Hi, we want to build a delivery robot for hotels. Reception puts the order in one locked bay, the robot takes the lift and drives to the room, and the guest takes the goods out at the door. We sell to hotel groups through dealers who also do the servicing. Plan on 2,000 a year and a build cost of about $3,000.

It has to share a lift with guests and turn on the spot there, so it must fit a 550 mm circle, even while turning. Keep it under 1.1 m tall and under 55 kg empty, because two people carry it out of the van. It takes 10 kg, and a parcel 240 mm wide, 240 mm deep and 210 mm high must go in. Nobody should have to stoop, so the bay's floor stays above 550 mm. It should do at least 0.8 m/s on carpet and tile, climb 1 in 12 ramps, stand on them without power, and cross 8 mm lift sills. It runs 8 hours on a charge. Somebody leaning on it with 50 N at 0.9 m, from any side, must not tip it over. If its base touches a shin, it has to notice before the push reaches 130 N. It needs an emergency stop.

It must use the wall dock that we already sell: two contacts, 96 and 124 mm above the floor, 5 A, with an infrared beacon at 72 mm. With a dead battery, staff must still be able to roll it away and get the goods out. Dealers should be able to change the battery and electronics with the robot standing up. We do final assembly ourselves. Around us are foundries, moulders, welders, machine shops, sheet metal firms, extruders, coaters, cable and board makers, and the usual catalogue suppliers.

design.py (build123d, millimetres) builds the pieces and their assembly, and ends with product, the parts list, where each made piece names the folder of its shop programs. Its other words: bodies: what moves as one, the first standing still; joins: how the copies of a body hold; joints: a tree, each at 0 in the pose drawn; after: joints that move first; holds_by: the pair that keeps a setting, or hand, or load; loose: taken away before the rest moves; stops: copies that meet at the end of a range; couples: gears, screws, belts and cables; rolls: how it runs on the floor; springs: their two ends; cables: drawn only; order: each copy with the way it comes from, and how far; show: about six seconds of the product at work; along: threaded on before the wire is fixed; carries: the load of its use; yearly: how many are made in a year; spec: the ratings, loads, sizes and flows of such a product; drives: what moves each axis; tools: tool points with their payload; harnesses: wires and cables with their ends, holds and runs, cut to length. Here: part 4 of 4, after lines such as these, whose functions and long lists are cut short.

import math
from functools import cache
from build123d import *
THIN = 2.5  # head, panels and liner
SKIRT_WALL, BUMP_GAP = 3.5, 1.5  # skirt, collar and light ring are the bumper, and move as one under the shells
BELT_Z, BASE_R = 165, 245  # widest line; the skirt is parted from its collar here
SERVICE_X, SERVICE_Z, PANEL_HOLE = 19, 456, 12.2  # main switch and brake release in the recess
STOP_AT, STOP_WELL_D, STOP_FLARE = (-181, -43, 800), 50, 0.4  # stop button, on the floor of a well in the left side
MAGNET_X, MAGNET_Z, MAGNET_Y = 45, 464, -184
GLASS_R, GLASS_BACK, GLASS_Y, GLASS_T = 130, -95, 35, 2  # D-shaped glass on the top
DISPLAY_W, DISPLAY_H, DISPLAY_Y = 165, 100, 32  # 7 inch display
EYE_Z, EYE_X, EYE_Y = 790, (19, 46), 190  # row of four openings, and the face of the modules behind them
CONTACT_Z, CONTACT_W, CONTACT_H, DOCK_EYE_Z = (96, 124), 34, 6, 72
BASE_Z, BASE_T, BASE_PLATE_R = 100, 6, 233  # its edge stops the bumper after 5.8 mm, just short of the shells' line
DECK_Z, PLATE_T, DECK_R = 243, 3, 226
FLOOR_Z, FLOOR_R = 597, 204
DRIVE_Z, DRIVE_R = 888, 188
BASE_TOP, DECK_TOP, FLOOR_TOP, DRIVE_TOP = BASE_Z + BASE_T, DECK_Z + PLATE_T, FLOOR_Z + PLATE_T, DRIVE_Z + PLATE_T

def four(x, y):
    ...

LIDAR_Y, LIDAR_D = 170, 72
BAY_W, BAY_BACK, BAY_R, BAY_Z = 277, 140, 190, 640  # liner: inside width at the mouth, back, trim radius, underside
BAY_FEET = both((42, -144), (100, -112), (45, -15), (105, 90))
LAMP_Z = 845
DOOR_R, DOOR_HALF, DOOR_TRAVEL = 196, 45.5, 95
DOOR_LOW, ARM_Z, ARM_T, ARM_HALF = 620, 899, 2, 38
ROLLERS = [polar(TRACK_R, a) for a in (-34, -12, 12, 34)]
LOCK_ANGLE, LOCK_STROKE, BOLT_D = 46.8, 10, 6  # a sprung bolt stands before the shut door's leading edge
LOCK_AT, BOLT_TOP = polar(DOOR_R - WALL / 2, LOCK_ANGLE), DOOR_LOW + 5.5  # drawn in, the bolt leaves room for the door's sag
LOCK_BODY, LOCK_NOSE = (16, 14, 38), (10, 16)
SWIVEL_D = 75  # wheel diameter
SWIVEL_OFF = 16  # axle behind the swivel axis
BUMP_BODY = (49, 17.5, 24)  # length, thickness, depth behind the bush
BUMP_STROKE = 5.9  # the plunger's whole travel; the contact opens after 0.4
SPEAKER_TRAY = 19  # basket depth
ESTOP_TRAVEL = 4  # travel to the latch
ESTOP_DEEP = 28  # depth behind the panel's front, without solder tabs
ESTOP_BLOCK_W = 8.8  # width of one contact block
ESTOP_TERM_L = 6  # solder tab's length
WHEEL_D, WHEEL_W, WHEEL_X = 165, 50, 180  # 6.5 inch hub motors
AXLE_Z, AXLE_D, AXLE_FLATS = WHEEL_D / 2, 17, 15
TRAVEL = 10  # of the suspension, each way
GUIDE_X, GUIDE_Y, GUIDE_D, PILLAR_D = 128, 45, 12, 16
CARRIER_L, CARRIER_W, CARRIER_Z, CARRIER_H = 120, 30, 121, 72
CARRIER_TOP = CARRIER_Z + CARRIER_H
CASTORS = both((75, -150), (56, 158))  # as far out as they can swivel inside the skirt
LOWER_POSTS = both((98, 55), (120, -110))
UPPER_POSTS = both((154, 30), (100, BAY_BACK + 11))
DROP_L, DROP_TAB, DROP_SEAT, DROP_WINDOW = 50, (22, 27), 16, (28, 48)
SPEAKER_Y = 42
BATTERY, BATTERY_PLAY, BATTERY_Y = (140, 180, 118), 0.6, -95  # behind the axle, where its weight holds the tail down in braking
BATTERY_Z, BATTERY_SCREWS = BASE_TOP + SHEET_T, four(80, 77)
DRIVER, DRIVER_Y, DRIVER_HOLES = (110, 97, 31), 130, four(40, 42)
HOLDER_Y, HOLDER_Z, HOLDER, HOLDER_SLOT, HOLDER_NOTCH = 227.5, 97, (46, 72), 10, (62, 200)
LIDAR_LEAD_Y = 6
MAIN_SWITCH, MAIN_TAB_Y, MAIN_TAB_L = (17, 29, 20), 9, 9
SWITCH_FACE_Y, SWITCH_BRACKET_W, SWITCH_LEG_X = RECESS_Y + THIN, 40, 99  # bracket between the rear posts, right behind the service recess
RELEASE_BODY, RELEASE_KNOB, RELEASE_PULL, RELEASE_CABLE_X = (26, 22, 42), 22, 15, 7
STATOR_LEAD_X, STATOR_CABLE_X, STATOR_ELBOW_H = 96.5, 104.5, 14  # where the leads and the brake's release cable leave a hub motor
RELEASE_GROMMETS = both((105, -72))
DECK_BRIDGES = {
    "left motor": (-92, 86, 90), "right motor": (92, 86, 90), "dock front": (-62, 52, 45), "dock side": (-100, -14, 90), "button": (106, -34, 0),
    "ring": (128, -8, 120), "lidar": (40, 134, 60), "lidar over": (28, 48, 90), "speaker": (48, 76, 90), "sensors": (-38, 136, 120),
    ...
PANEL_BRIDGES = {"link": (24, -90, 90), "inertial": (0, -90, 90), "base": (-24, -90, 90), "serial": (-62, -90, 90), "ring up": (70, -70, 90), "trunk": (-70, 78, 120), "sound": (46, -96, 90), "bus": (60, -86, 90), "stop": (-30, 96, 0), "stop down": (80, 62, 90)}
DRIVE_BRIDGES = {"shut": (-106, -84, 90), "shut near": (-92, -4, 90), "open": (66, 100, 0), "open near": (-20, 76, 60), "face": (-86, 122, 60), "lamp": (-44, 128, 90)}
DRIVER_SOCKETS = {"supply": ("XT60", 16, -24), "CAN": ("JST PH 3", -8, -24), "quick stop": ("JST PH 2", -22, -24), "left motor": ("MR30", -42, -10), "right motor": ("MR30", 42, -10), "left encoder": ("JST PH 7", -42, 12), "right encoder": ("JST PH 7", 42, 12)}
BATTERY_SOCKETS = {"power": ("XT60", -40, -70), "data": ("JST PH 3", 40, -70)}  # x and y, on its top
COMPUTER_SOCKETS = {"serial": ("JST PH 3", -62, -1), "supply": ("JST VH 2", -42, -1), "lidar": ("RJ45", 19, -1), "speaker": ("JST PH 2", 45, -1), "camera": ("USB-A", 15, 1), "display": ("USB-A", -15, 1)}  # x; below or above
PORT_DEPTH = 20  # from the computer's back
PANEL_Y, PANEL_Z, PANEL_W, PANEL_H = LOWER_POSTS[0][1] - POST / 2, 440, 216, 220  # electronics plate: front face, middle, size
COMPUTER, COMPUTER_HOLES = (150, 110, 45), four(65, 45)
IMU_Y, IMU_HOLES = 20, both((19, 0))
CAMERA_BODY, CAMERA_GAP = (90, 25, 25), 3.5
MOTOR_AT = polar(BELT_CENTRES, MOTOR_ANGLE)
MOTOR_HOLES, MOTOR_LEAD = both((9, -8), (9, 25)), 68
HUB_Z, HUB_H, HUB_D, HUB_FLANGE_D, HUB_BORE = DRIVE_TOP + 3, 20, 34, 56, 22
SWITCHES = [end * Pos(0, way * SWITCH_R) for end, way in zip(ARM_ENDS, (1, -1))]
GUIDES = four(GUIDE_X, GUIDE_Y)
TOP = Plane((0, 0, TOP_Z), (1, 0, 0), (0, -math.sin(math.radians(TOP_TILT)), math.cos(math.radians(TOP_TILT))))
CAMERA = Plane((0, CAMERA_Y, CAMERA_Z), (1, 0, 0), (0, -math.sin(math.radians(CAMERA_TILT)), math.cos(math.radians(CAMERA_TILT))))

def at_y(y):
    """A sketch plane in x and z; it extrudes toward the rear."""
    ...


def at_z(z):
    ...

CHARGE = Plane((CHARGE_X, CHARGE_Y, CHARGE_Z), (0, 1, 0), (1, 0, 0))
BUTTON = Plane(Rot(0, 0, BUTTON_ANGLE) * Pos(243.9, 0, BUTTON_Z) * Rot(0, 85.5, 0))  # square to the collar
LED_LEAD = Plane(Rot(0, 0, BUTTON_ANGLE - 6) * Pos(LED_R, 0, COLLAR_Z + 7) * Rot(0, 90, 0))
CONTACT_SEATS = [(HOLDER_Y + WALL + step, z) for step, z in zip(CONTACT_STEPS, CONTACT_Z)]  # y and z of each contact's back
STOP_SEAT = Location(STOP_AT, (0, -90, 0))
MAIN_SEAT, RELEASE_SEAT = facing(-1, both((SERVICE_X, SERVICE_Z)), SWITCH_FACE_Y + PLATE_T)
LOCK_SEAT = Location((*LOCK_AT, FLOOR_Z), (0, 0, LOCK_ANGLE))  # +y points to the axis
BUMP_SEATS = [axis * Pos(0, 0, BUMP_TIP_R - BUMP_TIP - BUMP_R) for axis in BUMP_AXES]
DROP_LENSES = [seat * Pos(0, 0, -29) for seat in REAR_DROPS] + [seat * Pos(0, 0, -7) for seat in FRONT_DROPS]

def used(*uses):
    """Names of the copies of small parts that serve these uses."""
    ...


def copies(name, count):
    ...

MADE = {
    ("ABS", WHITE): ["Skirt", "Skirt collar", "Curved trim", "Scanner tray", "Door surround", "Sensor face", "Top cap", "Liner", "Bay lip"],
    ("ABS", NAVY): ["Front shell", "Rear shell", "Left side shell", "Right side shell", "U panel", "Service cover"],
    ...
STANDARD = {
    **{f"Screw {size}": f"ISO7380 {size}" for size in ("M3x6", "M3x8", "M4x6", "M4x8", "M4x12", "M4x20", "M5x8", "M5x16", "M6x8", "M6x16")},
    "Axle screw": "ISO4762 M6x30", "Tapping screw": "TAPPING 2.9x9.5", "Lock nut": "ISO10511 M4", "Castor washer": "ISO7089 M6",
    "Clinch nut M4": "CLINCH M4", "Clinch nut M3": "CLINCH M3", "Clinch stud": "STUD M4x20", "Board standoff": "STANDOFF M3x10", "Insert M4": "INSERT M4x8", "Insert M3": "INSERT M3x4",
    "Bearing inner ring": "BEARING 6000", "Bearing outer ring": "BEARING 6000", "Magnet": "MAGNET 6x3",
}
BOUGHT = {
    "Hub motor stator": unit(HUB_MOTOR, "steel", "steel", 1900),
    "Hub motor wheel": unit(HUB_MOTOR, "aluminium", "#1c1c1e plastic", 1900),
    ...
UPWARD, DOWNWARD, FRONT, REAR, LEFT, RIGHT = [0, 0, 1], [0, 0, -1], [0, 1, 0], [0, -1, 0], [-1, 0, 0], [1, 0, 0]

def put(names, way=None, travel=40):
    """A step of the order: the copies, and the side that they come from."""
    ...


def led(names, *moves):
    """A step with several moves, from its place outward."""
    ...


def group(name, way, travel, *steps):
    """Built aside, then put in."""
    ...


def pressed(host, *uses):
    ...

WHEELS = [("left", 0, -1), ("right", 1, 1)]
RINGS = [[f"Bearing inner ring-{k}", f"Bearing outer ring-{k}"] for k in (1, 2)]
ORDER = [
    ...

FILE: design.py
    *group(
        "cargo floor", UPWARD, 40,
        put("Cargo floor-1"), put(used("floor nuts", "hangers under"), DOWNWARD), put(used("hangers over", "floor grommets"), UPWARD),
        put(copies("Door track", 2) + used("bay standoffs"), UPWARD), put(used("track"), UPWARD, 60),
        put(["Door lock-1", "Door lock plunger-1"], DOWNWARD), put("Door lock nut-1", UPWARD),
        put(copies("Upper post", 4), UPWARD, 60), put(used("upper post feet"), DOWNWARD),
    ),
    put(used("lower post heads"), UPWARD, 320),
    *group("bay", UPWARD, 270, put("Liner-1"), put("Bay lamp-1", REAR, 360), put("Bay lip-1", REAR, 90)),
    put(copies("Sealing washer", len(BAY_FEET)), UPWARD), put(used("liner"), UPWARD),
    *group(
        "door drive", UPWARD, 60,
        put("Drive plate-1"), put(used("drive nuts", "switch nuts", "door standoffs"), DOWNWARD), put(used("drive grommet") + ["Pivot pin-1"], UPWARD),
        put(used("pivot"), DOWNWARD), put(["Door motor-1", "Door motor shaft-1"], DOWNWARD),
        put(["Door board-1", *copies("Door buffer", 2)], UPWARD),
        *group("camera", UPWARD, 40, put("Camera bracket-1"), put("Depth camera-1", -CAMERA.z_dir), put(used("camera"), CAMERA.z_dir)),
        put(used("motor", "door board", "bracket"), UPWARD, 60),
        *group(
            "hub", UPWARD, 60,
            put("Door hub-1"), put(RINGS[0], DOWNWARD), put("Spacer ring-1", UPWARD), put(RINGS[1], UPWARD),
            *group("arm", UPWARD, 40, put("Door arm-1"), put(used("arm nuts"), DOWNWARD)),
            put("Door pulley-1", UPWARD), put(used("hub"), UPWARD),
        ),
        put("Circlip-1", UPWARD, 50), put(["Motor pulley-1", "Motor pulley set screws-1"], UPWARD, 50),
        {"put": ["Door belt-1"], "in_place": "wound"},  # endless: it goes on with the small pulley, and the motor is then slid outward
        *[put(name, end.x_axis.direction, 12) for name, end in zip(copies("Limit switch", 2), SWITCHES)],
        put(used("switches"), UPWARD, 60),
    ),
    put(used("upper post heads"), UPWARD, 70),
    *group(
        "cap", UPWARD, 110,
        put("Top cap-1"), put(used("cap inserts"), DOWNWARD, 90), put(used("face inserts"), FRONT), put(used("cap standoffs"), DOWNWARD, 90),
        put(["Screen glass-1", "Display-1"], TOP.z_dir, 50),
    ),
    led(used("cap"), [0, 0, -60], [0, -380, 0]),
    {"group": "door", "steps": [put("Door-1"), put(copies("Washer", 4), DOWNWARD), put(copies("Door roller", 4), DOWNWARD), put(copies("Shoulder screw", 4), DOWNWARD), put(used("roller nuts"), UPWARD)]},
    led(["@door"], [0, 0, 12.5], [0, -120, 0]),
    put(used("door"), UPWARD),
    *group(
        "hood", REAR, 260,
        put("Door surround-1"), put("Door frame-1", FRONT, 130), put("Left side shell-1", LEFT, 60), put("Right side shell-1", RIGHT, 60), put(used("side inserts"), DOWNWARD),
        put(["Stop button body-1", "Stop button head-1"], LEFT, 60), put("Stop button nut-1", RIGHT, 60), put("Stop button contacts-1", RIGHT, 60),
    ),
    put(used("side shells"), DOWNWARD, 60),  # shells and hood come off with the door shut, and bare its screws
    *group(
        "front", FRONT, 260,
        put("Sensor face-1"), put("Camera window-1", FRONT), put(["Ultrasonic sensor-1", "Infrared sensor-1"], REAR, 160), put(used("eyes"), REAR, 160), put("Front shell-1", FRONT, 230),
    ),
    put(used("keepers"), DOWNWARD, 60), put(used("face"), FRONT, 80),
    *group("rear", REAR, 260, put("U panel-1"), put(["Curved trim-1", *used("panel magnets")], REAR, 80), put("Rear shell-1", REAR, 240)),
    put(used("rear shell"), REAR, 60),  # service starts with these two, with the robot on its wheels
    *group(
        "skirt", DOWNWARD, 180,
        put("Skirt-1"),
        *group("charging head", REAR, 40, put("Contact holder-1"), put(copies("Charging contact", 2), FRONT), put(used("contacts", "terminals") + ["Docking receiver-1"], REAR)),
    ),
    put("Undertray-1", DOWNWARD), put(used("skirt"), DOWNWARD, 50),
    *group("service cover", REAR, 80, put("Service cover-1"), put(used("cover magnets"), FRONT)),
    put("Charge cover-1", RIGHT),
]


# ---------------------------------------------------------------- wiring
# Rails, all from the power board
#   24 V battery, behind the main switch and a 30 A fuse: charged with 5 A from the dock contacts, through a 10 A fuse and a diode.
#   24 V drives, behind the precharged stop relay: wheel driver 18 A; door board 0.5 A, door lock 0.25 A and both brakes 0.6 A, 2 A fuse.
#   24 V system, 3 A fuse, switched on by the power button and held by the motion board: relay coil and both converters.
#   A 2 A hand charger in the collar's socket reaches a flat pack through a diode and that 3 A fuse.
#   12 V 3 A: computer (which feeds display and camera by USB, and drives the loudspeaker) and lidar.
#   5 V 3 A: motion board and light ring; the base's small sensors through a 0.5 A resettable fuse.
# The door board, fed by Link and Door trunk, makes its own 5 V 1 A, for the bay lamp and the head's small sensors.
# Hub motors, Hall sensors and encoders: wheel driver; their brakes: power board; both by Left motor and Right motor.
# The brakes close without power. The release knob lifts them by two Bowden cables and stays out with a quarter turn;
# its switch lies in the stop circuit, so that the robot can't drive meanwhile.
# Door motor and its encoder, limit sensors, face sensors, bay lamp: door board.
# Drop sensors, bumper switches, docking receiver and the battery's gauge: motion board, by Base sensors and Rear sensors.
# Inertial sensor, light ring, door lock, and by Link the dock's and the drives' voltage: motion board.
# Stop button, by Stop button and Stop lead: one contact tells the motion board. The other needs no controller: by Quick stop it makes
# the wheel driver ramp down, which takes 0.7 s, and it starts a timer that opens the relay and closes the brakes after 0.9 s.
# CAN runs from the wheel driver through the motion board to the door board.


LINK_RAILS, LINK_SIGNALS = "VDOOR GND +5V +5V GND", "STOP VSENSE ENABLE MSENSE DSENSE KEY HOLD BRAKE PRE"
LINK = f"{LINK_RAILS} {LINK_SIGNALS}"
BASE_SENSORS = {"beacon": "+5V_AUX BEACON GND", "right drop": "+5V_AUX DROP_R GND", "left drop": "+5V_AUX DROP_L GND", "right bumper": "BUMP_R GND", "left bumper": "BUMP_L GND"}
REAR_SENSORS = {"right drop": "+5V_AUX BACK_DROP_R GND", "left drop": "+5V_AUX BACK_DROP_L GND", "right bumper": "BACK_BUMP_R GND", "left bumper": "BACK_BUMP_L GND", "gauge": "BMS_TX BMS_RX GND"}


def header(board, ref):
    return {"board": f"{board} board-1", "ref": ref}


def power_plug(ref):
    """The end of a harness that is laid while the battery's place is still open."""
    return {**header("Power", ref), "after": "@power"}


def end(copy, by, at, out, **more):
    return {"on": copy, "by": by, "at": [round(v, 2) for v in at], "out": list(out), **more}


def driver_socket(name):
    plug, x, y = DRIVER_SOCKETS[name]
    return end("Wheel driver-1", plug, (x, DRIVER_Y + y, BASE_TOP + DRIVER[2]), UPWARD, row=RIGHT, keyed="by label and lead length")


def battery_socket(name):
    plug, x, y = BATTERY_SOCKETS[name]
    return end("Battery-1", plug, (x, BATTERY_Y + y, BATTERY_Z + BATTERY[2]), UPWARD, row=RIGHT)


def guard_leads(first):
    """The leads of the rear (0) or front (2) pairs of drop sensors and bumper switches."""
    leads = {}
    for name, k, _ in WHEELS:
        drop, bumper = DROP_LENSES[first + k] * Pos(0, 0, DROP_L), BUMP_SEATS[first + k] * Pos(0, -BUMP_BODY[1] / 2, -BUMP_BODY[2] / 2)
        leads[f"{name} drop"] = end(f"Drop sensor-{first + k + 1}", "lead", drop.position, drop.z_axis.direction)
        leads[f"{name} bumper"] = end(f"Bumper switch-{first + k + 1}", "lead", bumper.position, UPWARD)
    return leads


def computer_socket(name):
    plug, x, way = COMPUTER_SOCKETS[name]
    return end("Computer-1", plug, (x, PANEL_Y + PORT_DEPTH, PANEL_Z + way * COMPUTER[1] / 2), (0, 0, way), row=RIGHT, keyed="by label")


def bridge_tie(name, off):
    """A tie on a plate's bridge; off is the bundle's middle over the plate, or under it."""
    for copy, table, plane in (("Deck-1", DECK_BRIDGES, at_z(DECK_Z)), ("Drive plate-1", DRIVE_BRIDGES, at_z(DRIVE_Z)), ("Electronics plate-1", PANEL_BRIDGES, at_y(PANEL_Y).shift_origin((0, PANEL_Y, PANEL_Z)))):
        if name in table:
            x, y, way = table[name]
            place = plane.location * Location((x, y, off + PLATE_T * (off > 0)), (0, 0, way))
            return {"tie": copy, "at": [round(v, 2) for v in place.position], "along": [round(v, 3) for v in place.x_axis.direction]}


def post_tie(name, dx, dy, z):
    x, y = (LOWER_POSTS if "Lower" in name else UPPER_POSTS)[int(name[-1]) - 1]
    return {"tie": name, "at": [x + dx, y + dy, z], "along": UPWARD}


COLOURS = ("white", "yellow", "green", "blue", "brown", "orange", "grey", "violet")


def wires(nets, a, b, size, amps, first=(1, 1)):
    """One wire a net, on consecutive pins of both ends."""
    colour = lambda net, k: "black" if net == "GND" else "red" if net[0] in "+V" or net == "DOCK" else COLOURS[k % len(COLOURS)]
    return [[net, f"{a}.{first[0] + k}", f"{b}.{first[1] + k}", f"{size} {colour(net, k)}", amps] for k, net in enumerate(nets.split())]


def gathered(table):
    """Thin leads from several ends, side by side in one plug on the board."""
    found = []
    for name, nets in table.items():
        found += wires(nets, name, "board", "AWG26", 0.02, (1, len(found) + 1))
    return found


def harness(name, after, ends, holds, runs, cover=None, **conductors):
    return {"name": name, "after": after, "ends": ends, "holds": holds, "runs": [{"via": run, "cover": cover} if cover else run for run in runs], **conductors}


def motor_harness(name, k, side):
    """The lead bows up to the deck, so that the wheel can rise and fall."""
    return harness(
        f"{name.title()} motor", "@deck",
        {
            "motor": end(f"Hub motor stator-{k + 1}", "lead", (side * STATOR_LEAD_X, 0, AXLE_Z + STATOR_ELBOW_H), UPWARD),
            "phases": driver_socket(f"{name} motor"), "encoder": driver_socket(f"{name} encoder"), "brake": {**power_plug(f"J{10 + k}"), "keyed": "both sockets are alike and in parallel"},
        },
        {"tie": bridge_tie(f"{name} motor", -4.5), "fork": {"at": [side * 58, 128, 204], "along": [-side * 0.6, 0.2, -0.77]}},
        [
            ["motor", 220, [side * 92, -12, 170], [side * 90, 20, 226], "tie", 75, [side * 82, 114, 230], "fork", 65, "phases"], ["fork", 75, "encoder"],
            ["fork", 250, [side * 58, 100, 184], [side * 58, 30, 208], [side * 56, 16, 236], [side * 56, 16, 280], "brake"],
        ], "braid",
        wires=wires("PHASE_U PHASE_V PHASE_W", "motor", "phases", "AWG16 silicone", 14)
        + wires("+5V GND HALL_U HALL_V HALL_W ENC_A ENC_B", "motor", "encoder", "AWG26 flex", 0.05, (4, 1)) + wires("VDOOR BRAKE_LOW", "motor", "brake", "AWG24 flex", 0.3, (11, 1)),
    )


def release_cable(k, side):
    """A Bowden cable from a brake to the release knob; its bow under the deck gives as the axle rises and falls."""
    start = [side * STATOR_CABLE_X, 0, AXLE_Z + STATOR_ELBOW_H]
    knob = RELEASE_SEAT * Pos(side * RELEASE_CABLE_X, 0, -RELEASE_BODY[2])
    bow = [10 + side * 62, -42, 424], [-side * 0.75, 0, 0.66]
    return {"d": 5, "finish": "black plastic", "through": [["axle", start, UPWARD], ["frame", [*RELEASE_GROMMETS[k], DECK_Z], UPWARD], ["frame", *bow], ["frame", list(knob.position), REAR]]}


CONTACT_ENDS = {pole: end(screw, "ring M3", (0, y, z), UPWARD, row=REAR) for pole, screw, (y, z) in zip(("minus", "plus"), used("terminals"), CONTACT_SEATS)}
DOCK_PLUG = Rot(0, 0, 15) * Pos(0, BASE_R - SKIRT_WALL - 4.5, 156)  # parted before the skirt is lowered
STOP_TABS = {str(k + 1): [round(v, 2) for v in (STOP_SEAT * Pos(x, y, -ESTOP_DEEP - ESTOP_TERM_L)).position] for k, (x, y) in enumerate(sorted(four(ESTOP_BLOCK_W / 2, 6.66)))}
STOP_PLUG = (-108, -10, FLOOR_Z - 6)  # under the cargo floor: parted before the hood is drawn off, and small enough for the grommet
FACE_PLUG = (-50, BAY_BACK + 5, 815)  # behind the liner: parted with the front shell held at arm's length
MAIN_TAB_END = SWITCH_FACE_Y + PLATE_T + MAIN_SWITCH[2] + MAIN_TAB_L
INFRARED_NETS, SONAR_NETS = "+5V IR_A IR_B GND", "+5V ECHO TRIG GND"
STOP_NETS = "ARMED RUN STOP GND"
HARNESSES = [
    harness(
        "Battery", "@switches",
        {
            "pack": battery_socket("power"), "board": {**header("Power", "J1"), "keyed": "male, where the driver's is female"},
            "switch": end("Main switch-1", "spade 6.3", (-SERVICE_X, MAIN_TAB_END, SERVICE_Z), FRONT, row=UPWARD, pitch=2 * MAIN_TAB_Y),
        },
        {"tie": post_tie("Lower post-3", 14.5, 0, 335), "fork": {"at": [-100, -106, 370], "along": [0.3, 0.2, 0.93]}},
        [["pack", 140, [-72, -138, 290], "tie", 38, "fork", 200, [-50, -80, 440], "switch"], ["fork", 180, [-66, -92, 392], [-34, -88, 350], "board"]],
        wires=wires("GND", "pack", "board", "AWG12 silicone", 20) + wires("VPACK", "pack", "switch", "AWG12 silicone", 20, (2, 1)) + wires("VBAT", "switch", "board", "AWG12 silicone", 20, (2, 2)),
    ),
    harness(
        "Driver supply", "@deck", {"board": {**power_plug("J2"), "keyed": "female, where the battery's is male"}, "driver": driver_socket("supply")}, {"tie": bridge_tie("supply", -4.5)},
        [["board", 250, [40, -60, 316], [48, -4, 306], [49, 14, 270], [49, 16, 232], [49, 34, 222], "tie", 125, [26, 90, 214], "driver"]], wires=wires("GND VMOT", "board", "driver", "AWG12 silicone", 18),
    ),
    *[motor_harness(*wheel) for wheel in WHEELS],
    harness(
        "Contacts", "@charging head", {**CONTACT_ENDS, "plug": end("Skirt-1", "XT30", DOCK_PLUG.position, DOCK_PLUG.x_axis.direction, row=UPWARD, mates="Dock.socket")}, {},
        [["minus", 85, [-6, 218, 128], "plug"], ["plus", 68, [-3, 229, 158], "plug"]], wires=wires("GND", "minus", "plug", "AWG16 silicone", 5) + wires("DOCK", "plus", "plug", "AWG16 silicone", 5, (1, 2)),
    ),
    harness(
        "Dock", "@deck", {"socket": end("Skirt-1", "XT30", DOCK_PLUG.position, -DOCK_PLUG.x_axis.direction, row=UPWARD, mates="Contacts.plug"), "board": power_plug("J3")},
        {"under": bridge_tie("dock under", -3), "front": bridge_tie("dock front", 3), "side": bridge_tie("dock side", 3)},
        [["socket", 175, [-96, 208, 180], [-64, 196, 226], "under", 175, [-42, 118, 228], [-23, 98, 234], [-23, 98, 252], [-34, 76, 266], "front", 85, "side", 125, [-84, -54, 298], "board"]],
        wires=wires("GND DOCK", "socket", "board", "AWG16 silicone", 5),
    ),
    harness(
        "Collar", "@deck",
        {
            "button": end("Power button-1", "lead", BUTTON.offset(-18).origin, -BUTTON.z_dir), "board": power_plug("J4"),
            "socket": end("Charge socket-1", "lead", CHARGE.offset(-18).origin, LEFT), "charge": power_plug("J12"),
        },
        {"fork": {"at": [170, -64, 224], "along": UPWARD}, "tie": bridge_tie("button", 2.5)},
        [
            ["button", 70, [190, -62, 196], "fork", 115, [168, -64, 252], [150, -52, 264], "tie", 85, [84, -34, 285], "board"],
            ["socket", 75, [186, -42, 196], "fork"], ["tie", 105, [84, -26, 292], "charge"],
        ], "twisted", wires=wires("BUTTON GND", "button", "board", "AWG22", 0.01) + wires("VHAND", "socket", "charge", "AWG20", 2) + wires("GND", "socket", "charge", "AWG20", 2, (2, 3)),
    ),
    harness(
        "Quick stop", "@deck", {"board": power_plug("J13"), "driver": driver_socket("quick stop")}, {"tie": bridge_tie("quick stop", -1.5)},
        [["board", 235, [20, -34, 296], [-44, 6, 284], [-48, 16, 256], [-48, 16, 232], "tie", 130, [-30, 96, 210], "driver"]], "twisted",
        wires=wires("RUN", "board", "driver", "AWG24", 0.01) + wires("GND", "board", "driver", "AWG24", 0.01, (4, 2)),
    ),
    harness(
        "Lidar data", "@electronics", {"lidar": end("Lidar-1", "lead", (5, LIDAR_Y + LIDAR_LEAD_Y, DECK_TOP), DOWNWARD), "computer": computer_socket("lidar")}, {},
        [["lidar", 285, [10, 165, 206], [18, 134, 194], [22, 103, 212], [22, 96, 250], [21, 78, 305], "computer"]], cables=[{"kind": "Cat6", "d": 4, "from": "lidar", "to": "computer"}],
    ),
    harness(
        "Lidar supply", "@electronics", {"lidar": end("Lidar-1", "lead", (-4, LIDAR_Y + LIDAR_LEAD_Y - 4, DECK_TOP), DOWNWARD), "board": header("Power", "J7")}, {"under": bridge_tie("lidar", -2), "over": bridge_tie("lidar over", 2)},
        [["lidar", 90, [14, 158, 226], [40, 152, 236], "under", 130, [24, 110, 228], [14, 98, 238], [14, 97, 254], [20, 76, 260], "over", 105, [10, 0, 280], "board"]], "twisted", wires=wires("+12V GND", "lidar", "board", "AWG24", 0.25),
    ),
    harness(
        "Loudspeaker", "@electronics", {"tags": end("Loudspeaker terminals-1", "solder", (0, SPEAKER_Y - 28, BASE_Z + SPEAKER_TRAY + 1.5), UPWARD, row=RIGHT, pitch=6), "computer": computer_socket("speaker")},
        {"tie": bridge_tie("speaker", 2), "plate": bridge_tie("sound", -2)},
        [["tags", 235, [4, 40, 190], [19, 100, 230], [20, 102, 254], [38, 94, 262], "tie", 115, [47, 54, 270], "plate", 50, "computer"]], "twisted", wires=wires("SOUND_P SOUND_N", "tags", "computer", "AWG24", 0.6),
    ),
    harness(
        "Base sensors", "@electronics",
        {"board": {**header("Motion", "J6"), "fitted_in_place": True}, "beacon": end("Docking receiver-1", "JST PH 3", (0, HOLDER_Y - 8, DOCK_EYE_Z), REAR, row=RIGHT), **guard_leads(2)},
        {
            "left": bridge_tie("left front", -2), "right": bridge_tie("right front", -2), "fork": {"at": [-30, 166, 222], "along": [-0.3, -0.8, 0.5]},
            "under": bridge_tie("sensors", -2.5), "over": bridge_tie("sensors over", 2.5), "roof": {"at": [-24, 32, 310], "along": UPWARD}, "plate": bridge_tie("base", 3),
        },
        [
            ["beacon", 185, [-10, 204, 84], [-16, 206, 110], [-18, 192, 190], "fork", 40, "under", 125, [-22, 113, 228], [-14, 99, 238], [-15, 97, 252], [-18, 78, 262], "over", 75, [-26, 34, 270], "roof", 43, "plate", 85, [-24, 10, 398], "board"],
            *[[f"{name} bumper", 130, [side * 108, 160, 200], name, 95 + 30 * side, "fork"] for name, _, side in WHEELS],
            *[[f"{name} drop", 155 + 20 * side, [side * 66, 80, 346], [side * 30 - 10, 56, 298], "roof"] for name, _, side in WHEELS],
        ], "tape", wires=gathered(BASE_SENSORS),
    ),
    harness(
        "Rear sensors", "@electronics", {"board": {**header("Motion", "J8"), "fitted_in_place": True}, "gauge": battery_socket("data"), **guard_leads(0)},
        {
            "left": bridge_tie("left rear", -2), "middle": bridge_tie("rear", -2), "right": bridge_tie("right rear", -2.5), "post": post_tie("Lower post-4", -13, -6, 340),
            "fork": {"at": [94, -150, 212], "along": UPWARD}, "over": {"at": [98, -136, 290], "along": [0.15, 0.35, 0.92]},
        },
        [  # they keep behind the battery's way out
            ["left bumper", 130, [-100, -188, 200], "left", 84, "middle", 84, "right", 70, "fork", 85, [96, -148, 250], "over", 58, "post", 245, [70, -50, 450], "board"],
            ["left drop", 145, "middle"], ["right drop", 150, "right"], ["right bumper", 95, "fork"], ["gauge", 105, [56, -160, 266], "over"],
        ], "tape", wires=gathered(REAR_SENSORS),
    ),
    harness(
        "Inertial sensor", "@electronics", {"sensor": end("Inertial sensor-1", "JST PH 4", (0, IMU_Y, DECK_TOP + 14), UPWARD, row=LEFT), "board": header("Motion", "J5")}, {"plate": bridge_tie("inertial", 2)},
        [["sensor", 95, "plate", 90, [0, 10, 398], "board"]], wires=wires("+5V_AUX IMU_RX IMU_TX GND", "sensor", "board", "AWG26", 0.04),
    ),
    harness(
        "Link", "@electronics", {"power": header("Power", "J8"), "motion": header("Motion", "J1")}, {"plate": bridge_tie("link", 3)},
        [["power", 105, "plate", 90, [24, 6, 396], "motion"]], wires=wires(LINK_RAILS, "power", "motion", "AWG22", 1) + wires(LINK_SIGNALS, "power", "motion", "AWG26", 0.01, (6, 6)),
    ),
    harness(
        "Computer supply", "@electronics", {"board": header("Power", "J6"), "computer": computer_socket("supply")}, {},
        [["board", 160, [-42, 10, 302], [-42, 54, 318], "computer"]], "twisted", wires=wires("+12V GND", "board", "computer", "AWG20", 1.7),
    ),
    harness(
        "Computer serial", "@electronics", {"board": header("Motion", "J4"), "computer": computer_socket("serial")}, {"plate": bridge_tie("serial", 1.5)},
        [["board", 105, [-56, 8, 408], "plate", 120, [-62, 50, 316], [-62, 65, 336], "computer"]], "twisted", wires=wires("PC_TX PC_RX GND", "board", "computer", "AWG26", 0.01),
    ),
    harness(
        "Driver CAN", "@electronics", {"board": header("Motion", "J2"), "driver": driver_socket("CAN")}, {"tie": bridge_tie("bus", 1.5)},
        [["board", 125, [56, 4, 430], "tie", 280, [54, 22, 262], [53, 21, 228], [20, 60, 186], "driver"]], "twisted", wires=wires("CANH CANL GND", "board", "driver", "AWG26", 0.05),
    ),
    harness(
        "Light ring", "@electronics", {"strip": end("LED strip-1", "lead", LED_LEAD.origin, -LED_LEAD.z_dir), "board": {**header("Motion", "J7"), "fitted_in_place": True}},
        {"deck": bridge_tie("ring", 2), "post": post_tie("Lower post-2", 6, -12, 305), "plate": bridge_tie("ring up", 2)},
        [["strip", 155, [186, -70, 222], [168, -56, 234], [168, -56, 252], [150, -40, 264], "deck", 95, "post", 90, "plate", 95, [58, 8, 418], "board"]], "twisted", wires=wires("+5V RING GND", "strip", "board", "AWG22", 1),
    ),
    harness(
        "Door trunk", "@door drive", {"motion": header("Motion", "J3"), "door": header("Door", "J1")},
        {"plate": bridge_tie("trunk", 2.5), "bay": post_tie("Upper post-1", -6, 13, 660), "top": post_tie("Upper post-1", -6, 13, 830)},
        [["motion", 95, [-50, 8, 472], "plate", 205, [-118, 36, 562], [-158, 56, 588], [-160, 58, 612], "bay", 180, "top", 170, [-160, 58, 876], [-160, 58, 912], [-138, 62, 936], "door"]], "twisted",
        wires=wires("CANH CANL", "motion", "door", "AWG24", 0.05) + wires("GND VDOOR", "motion", "door", "AWG22", 0.5, (4, 4)),
    ),
    harness(
        "Door motor", "@door drive", {"motor": end("Door motor-1", "lead", (MOTOR_AT[0], MOTOR_AT[1] + MOTOR_LEAD, DRIVE_Z + 5), UPWARD), "board": header("Door", "J2")}, {},
        [["motor", 110, [-146, 8, 922], [-116, 28, 928], "board"]], wires=wires("MOTOR_B MOTOR_A GND +5V ENC_A ENC_B", "motor", "board", "AWG26", 0.32),
    ),
    harness(
        "Limit sensors", "@door drive",
        {"board": header("Door", "J3"), **{name: end(f"Limit switch-{k + 1}", "lead", (SWITCHES[k] * Pos(13, 0, DRIVE_TOP + 8)).position, SWITCHES[k].x_axis.direction) for k, name in enumerate(("shut", "open"))}},
        {"s1": bridge_tie("shut", 1.5), "s2": bridge_tie("shut near", 1.5), "o1": bridge_tie("open", 1.5), "o2": bridge_tie("open near", 1.5)},
        [["shut", 45, "s1", 85, "s2", 70, [-82, 22, 920], "board"], ["open", 60, "o1", 100, "o2", 95, [-52, 42, 922], "board"]],
        wires=wires("+5V SHUT GND", "shut", "board", "AWG26", 0.02) + wires("+5V OPEN GND", "open", "board", "AWG26", 0.02, (1, 5)),
    ),
    harness(
        "Bay lamp", "@door drive", {"lamp": end("Bay lamp-1", "lead", (0, BAY_BACK + 5.6, LAMP_Z), FRONT), "board": header("Door", "J5")}, {"tie": bridge_tie("lamp", 1.5)},
        [["lamp", 105, [-20, 158, 858], [-44, 156, 884], [-44, 148, 896], "tie", 70, [-54, 98, 920], "board"]], "braid", wires=wires("+5V LAMP", "lamp", "board", "AWG26", 0.1),
    ),
    harness(
        "Face lead", "@door drive", {"board": header("Door", "J4"), "socket": end("Liner-1", "Micro-Fit 2x4", FACE_PLUG, UPWARD, row=RIGHT, mates="Face sensors.plug")}, {"tie": bridge_tie("face", 2.5)},
        [["board", 65, [-92, 100, 920], "tie", 120, [-70, 148, 897], [-64, 156, 884], "socket"]], "braid", wires=wires(f"{INFRARED_NETS} {SONAR_NETS}", "socket", "board", "AWG26", 0.03),
    ),
    harness(
        "Face sensors", "Front shell-1",
        {
            "plug": end("Liner-1", "Micro-Fit 2x4", FACE_PLUG, DOWNWARD, row=RIGHT, mates="Face lead.socket", after="@front"),
            **{name: end(f"{name.title()} sensor-1", "JST PH 4", (side * sum(EYE_X) / 2, EYE_Y - 7.6, EYE_Z), REAR, row=RIGHT, keyed="by lead length") for name, side in (("infrared", -1), ("ultrasonic", 1))},
        },
        {"fork": {"by": "tape", "on": "Front shell-1", "at": [20, 204, 700], "along": DOWNWARD}},
        [["infrared", 135, [-20, 166, 756], "fork", 340, [10, 190, 630], [-30, 166, 630], [-48, 152, 700], "plug"], ["ultrasonic", 115, [30, 166, 756], "fork"]], "braid",
        wires=wires(INFRARED_NETS, "infrared", "plug", "AWG26", 0.03) + wires(SONAR_NETS, "ultrasonic", "plug", "AWG26", 0.02, (1, 5)),
    ),
    harness(
        "Camera", "@door drive",
        {"camera": end("Depth camera-1", "USB-C", CAMERA.from_local_coords((-CAMERA_BODY[0] / 2, 0, CAMERA_GAP + CAMERA_BODY[2] / 2)), LEFT, row=list(CAMERA.y_dir)), "computer": computer_socket("camera")},
        {"top": post_tie("Upper post-3", 6, 12.5, 810), "low": post_tie("Upper post-3", 6, 12.5, 690)},
        [["camera", 120, [-90, 173, 890], "top", 125, "low", 270, [-68, 160, 612], [-66, 158, 584], [-20, 110, 566], "computer"]], cables=[{"kind": "USB cable", "d": 3.5, "from": "camera", "to": "computer", "amps": 0.4}],
    ),
    harness(
        "Display", "@door drive",
        {"display": end("Display-1", "USB-C", TOP.from_local_coords((60 - DISPLAY_W / 2, DISPLAY_Y - 0.7, -GLASS_T - 9.5)), LEFT, row=list(TOP.y_dir)), "computer": computer_socket("display")},
        {"top": post_tie("Upper post-1", 6, 12.5, 780), "low": post_tie("Upper post-1", 6, 12.5, 710)},
        [["display", 340, [-96, 50, 944], [-120, 100, 944], [-156, 92, 936], [-160, 66, 900], [-160, 66, 876], "top", 75, "low", 340, [-160, 66, 612], [-160, 67, 586], [-110, 100, 566], [-40, 96, 562], "computer"]],
        cables=[{"kind": "USB cable", "d": 3.5, "from": "display", "to": "computer", "amps": 0.6}],
    ),
    harness(
        "Stop button", "Stop button contacts-1",  # soldered on the bench, and part of the hood
        {
            "tabs": end("Stop button contacts-1", "solder", (STOP_TABS["1"][0], *STOP_AT[1:]), (0, 0.6, -0.8), pins=STOP_TABS),
            "plug": end("Cargo floor-1", "Micro-Fit 2x2", STOP_PLUG, LEFT, row=FRONT, mates="Stop lead.socket", after="@hood"),
        },
        {"shell": {"by": "tape", "on": "Left side shell-1", "at": [-204, -22, 715], "along": DOWNWARD}},
        [["tabs", 120, [-160, -20, 764], "shell", 215, [-162, -10, 622], [-160, -10, 590], [-146, -10, 574], "plug"]], "twisted", wires=wires(STOP_NETS, "tabs", "plug", "AWG24", 0.15),
    ),
    harness(
        "Stop lead", "@cargo floor", {"socket": end("Cargo floor-1", "Micro-Fit 2x2", STOP_PLUG, RIGHT, row=FRONT, mates="Stop button.plug"), "board": header("Power", "J5")},
        {"across": bridge_tie("stop", 2.5), "down": bridge_tie("stop down", 2.5), "post": post_tie("Lower post-4", -6, 12.5, 360)},
        [["socket", 115, "across", 135, "down", 220, [100, -50, 420], "post", 120, "board"]], "twisted", wires=wires(STOP_NETS, "socket", "board", "AWG24", 0.15),
    ),
    harness(
        "Brake release", "@switches", {"switch": end("Brake release-1", "lead", (RELEASE_SEAT * Pos(RELEASE_BODY[0] / 2, 0, -30)).position, RIGHT), "board": header("Power", "J9")},
        {"tie": post_tie("Lower post-4", -12.5, 6, 380)},
        [["switch", 130, [84, -116, 436], "tie", 145, "board"]], "twisted", wires=wires("ARMED", "switch", "board", "AWG24", 0.15) + wires("VSYS", "switch", "board", "AWG24", 0.15, (2, 3)),
    ),
    harness(
        "Door lock", "@cargo floor", {"coil": end("Door lock-1", "lead", (LOCK_SEAT * Pos(0, LOCK_BODY[1] / 2, -20)).position, LOCK_SEAT.y_axis.direction), "board": header("Motion", "J9")},
        {"tie": post_tie("Lower post-4", 11.5, 6, 540)},
        [["coil", 55, "tie", 195, [110, -50, 490], [60, 0, 466], "board"]], "twisted", wires=wires("VDOOR LOCK_LOW", "coil", "board", "AWG24", 0.25),
    ),
]

product = {
    "name": "Hotel delivery robot",
    "yearly": 2000,
    "pieces": {
        **{name: {"folder": name.lower().replace(" ", "_"), "material": material, "finish": finish} for (material, finish), names in MADE.items() for name in names},
        **{name: {"bought": size} for name, size in STANDARD.items()},
        **BOUGHT,
    },
    "bodies": {
        "frame": ["Base plate-1"],
        "axle": ["Axle beam-1", *copies("Wheel carrier", 2), *copies("Axle cap", 2), *copies("Hub motor stator", 2), *copies("Guide bush", 8), *used("left axle", "right axle", "beam")],
        **{f"{name} wheel": [f"Hub motor wheel-{k + 1}"] for name, k, _ in WHEELS},
        **{f"castor {part} {k + 1}": [f"Castor {part}-{k + 1}"] for k in range(4) for part in ("fork", "wheel")},
        "door": ["Door-1", "Door arm-1", "Door hub-1", "Door pulley-1", *copies("Bearing outer ring", 2), *copies("Shoulder screw", 4), *copies("Washer", 4), *copies("Lock nut", 4), *used("door", "hub", "arm nuts")],
        "door motor": ["Door motor shaft-1", "Motor pulley-1", "Motor pulley set screws-1"],
        "door lock": ["Door lock plunger-1"],
        **{f"bumper switch {k + 1}": [f"Bumper switch plunger-{k + 1}"] for k in range(4)},
        "stop button": ["Stop button head-1"],
        "brake release": ["Brake release knob-1"],
        "charge cover": ["Charge cover-1"],
        "service cover": ["Service cover-1", *used("cover magnets")],
        **{f"roller {k + 1}": [f"Door roller-{k + 1}"] for k in range(4)},
    },

    "joins": [
        *pressed("Deck-1", "deck nuts", "inertial nuts", "tray studs"),
        *pressed("Battery lid-1", "power standoffs"),
        *pressed("Switch bracket-1", "shell nuts"),
        *pressed("Cargo floor-1", "floor nuts"),
        *pressed("Top cap-1", "cap inserts", "face inserts"),  # knurled, and set with heat
        *pressed("Drive plate-1", "drive nuts", "switch nuts", "door standoffs"),
        *pressed("Electronics plate-1", "motion standoffs"),
        *pressed("Door arm-1", "arm nuts"),
        *[[name, f"{WHEELS[k % 2][0].title()} side shell-1", "press"] for k, name in enumerate(used("side inserts"))],
        *[[name, f"Wheel carrier-{k % 2 + 1}", "glue"] for k, name in enumerate(copies("Guide bush", 8))],  # retaining compound
        *[[f"{name}-{k + 1}", f"Guide rod-{k + 1}", "press"] for name in ("Rubber washer", "Bump sleeve") for k in range(4)],  # stretched over the rod
        *[[name, "Door hub-1", "press"] for name in copies("Bearing outer ring", 2)],
        *[[name, "Skirt collar-1", "glue"] for name in ["LED strip-1", *copies("Ring diffuser", 4)]],
        *[[name, "U panel-1", "glue"] for name in ["Rear shell-1", "Curved trim-1", *used("panel magnets")]],
        *[[name, "Service cover-1", "glue"] for name in used("cover magnets")],
        *[[name, "Door surround-1", "glue"] for name in ("Door frame-1", "Left side shell-1", "Right side shell-1")],
        ["Sensor face-1", "Front shell-1", "glue"], ["Camera window-1", "Sensor face-1", "glue"], ["Bay lip-1", "Liner-1", "glue"], ["Contact holder-1", "Skirt-1", "glue"],
        # Pad, glass, lamp and LED strip hold by adhesive tape
        ["Battery pad-1", "Battery lid-1", "glue"], ["Screen glass-1", "Top cap-1", "glue"], ["Bay lamp-1", "Liner-1", "glue"], ["Docking receiver-1", "Contact holder-1", "glue"],
    ],
    "joints": [
        {"name": "suspension", "type": "slide", "on": "frame", "moves": "axle", "at": [GUIDE_X, GUIDE_Y, CARRIER_Z], "axis": UPWARD, "range": [-TRAVEL, TRAVEL]},
        *[{"name": f"{name} wheel", "type": "hinge", "on": "axle", "moves": f"{name} wheel", "at": [side * WHEEL_X, 0, AXLE_Z], "axis": LEFT} for name, _, side in WHEELS],
        *[{"name": f"castor swivel {k + 1}", "type": "hinge", "on": "frame", "moves": f"castor fork {k + 1}", "at": [x, y, BASE_Z], "axis": UPWARD} for k, (x, y) in enumerate(CASTORS)],
        *[{"name": f"castor wheel {k + 1}", "type": "hinge", "on": f"castor fork {k + 1}", "moves": f"castor wheel {k + 1}", "at": [x, y - SWIVEL_OFF, SWIVEL_D / 2], "axis": LEFT} for k, (x, y) in enumerate(CASTORS)],
        {"name": "door", "type": "hinge", "on": "frame", "moves": "door", "at": [0, 0, HUB_Z], "axis": UPWARD, "range": [0, DOOR_TRAVEL], "after": {"door lock": LOCK_STROKE}},
        {"name": "door lock", "type": "slide", "on": "frame", "moves": "door lock", "at": [*LOCK_AT, FLOOR_Z], "axis": DOWNWARD, "range": [0, LOCK_STROKE]},
        {"name": "door motor", "type": "hinge", "on": "frame", "moves": "door motor", "at": [*MOTOR_AT, DRIVE_Z], "axis": UPWARD},
        *[{"name": f"bumper switch {k + 1}", "type": "slide", "on": "frame", "moves": f"bumper switch {k + 1}", "at": list(seat.position), "axis": list(-seat.z_axis.direction), "range": [0, BUMP_STROKE]} for k, seat in enumerate(BUMP_SEATS)],
        {"name": "stop button", "type": "slide", "on": "frame", "moves": "stop button", "at": list(STOP_AT), "axis": RIGHT, "range": [0, ESTOP_TRAVEL]},
        {"name": "service cover", "type": "slide", "on": "frame", "moves": "service cover", "at": [0, MAGNET_Y, MAGNET_Z], "axis": REAR, "range": [0, 60], "loose": True, "holds_by": [used(use)[0] for use in ("cover magnets", "panel magnets")]},
        {"name": "brake release", "type": "slide", "on": "frame", "moves": "brake release", "at": list(RELEASE_SEAT.position), "axis": REAR, "range": [0, RELEASE_PULL], "after": {"service cover": 60}, "holds_by": ["Brake release knob-1", "Brake release-1"]},
        {"name": "charge cover", "type": "slide", "on": "frame", "moves": "charge cover", "at": list(CHARGE.origin), "axis": RIGHT, "range": [0, 30], "loose": True, "holds_by": ["Charge cover-1", "Skirt collar-1"]},
        *[{"name": f"roller {k + 1}", "type": "hinge", "on": "door", "moves": f"roller {k + 1}", "at": [x, y, DOOR_LOW], "axis": UPWARD} for k, (x, y) in enumerate(ROLLERS)],
    ],
    "stops": [
        {"joint": "door", "at": 0, "between": ["Door arm-1", "Door buffer-1"]},
        {"joint": "door", "at": DOOR_TRAVEL, "between": ["Door arm-1", "Door buffer-2"]},
        *[{"joint": "suspension", "at": at, "between": [f"Wheel carrier-{k}", f"{buffer}-{k}"]} for k in (1, 2) for at, buffer in ((-TRAVEL, "Rubber washer"), (TRAVEL, "Bump sleeve"))],
    ],
    "couples": [{"follows": "door motor", "drive": "door", "between": ["Motor pulley-1", "Door pulley-1"], "belt": "Door belt-1"}],
    "springs": [{"copy": f"Suspension spring-{k + 1}", "from": ["axle", [x, y, CARRIER_TOP]], "to": ["frame", [x, y, DECK_Z]]} for k, (x, y) in enumerate(GUIDES)],
    "rolls": {"along": FRONT, "wheels": [[f"{name} wheel", f"Hub motor wheel-{k + 1}"] for name, k, _ in WHEELS] + [[f"castor wheel {k + 1}", f"Castor wheel-{k + 1}"] for k in range(4)]},
    # The controller keeps to 1 m/s (0.05 m/s in reverse) and 0.5 m/s2, and brakes at 1.5 m/s2 (0.8 m/s2 in reverse) at most.
    # The lock holds the door shut. With its plunger drawn, 12 N on the door slips the clutch, which spares the worm.
    "drives": [
        *[{"joint": f"{name} wheel", "by": [f"Hub motor stator-{k + 1}", f"Hub motor wheel-{k + 1}"], "rated": 8, "peak": 15, "speed": 1200, "brake": True} for name, k, _ in WHEELS],
        {"joint": "door", "by": ["Door motor-1", "Door motor shaft-1"], "rated": 1.4, "peak": 2, "speed": 48},
        {"joint": "door lock", "by": ["Door lock-1", "Door lock plunger-1"], "rated": 2, "peak": 5, "speed": 100},
    ],
    "tools": [{"on": "Liner-1", "at": [0, 0, BAY_Z + THIN], "payload_kg": 10}],
    "carries": [{"on": ["Liner-1"], "newtons": 100}],
    "order": ORDER,
    "harnesses": HARNESSES,
    "cables": [release_cable(k, side) for _, k, side in WHEELS],
    "show": [
        {"light": True, "seconds": 0.3},
        {"move": {"roll": 200}, "seconds": 1.5},
        {"move": {"door lock": LOCK_STROKE}, "seconds": 0.2},
        {"move": {"door": DOOR_TRAVEL}, "seconds": 2},
        {"move": {"door": 0}, "seconds": 2},
        {"move": {"door lock": 0}, "seconds": 0.2},
        {"move": {"roll": 0}, "seconds": 6},
    ],
    "spec": {"size": [2 * BASE_R, 2 * BASE_R, 976], "grams": 47000, "volts": 24, "watts": 55, "run_hours": 8},
}
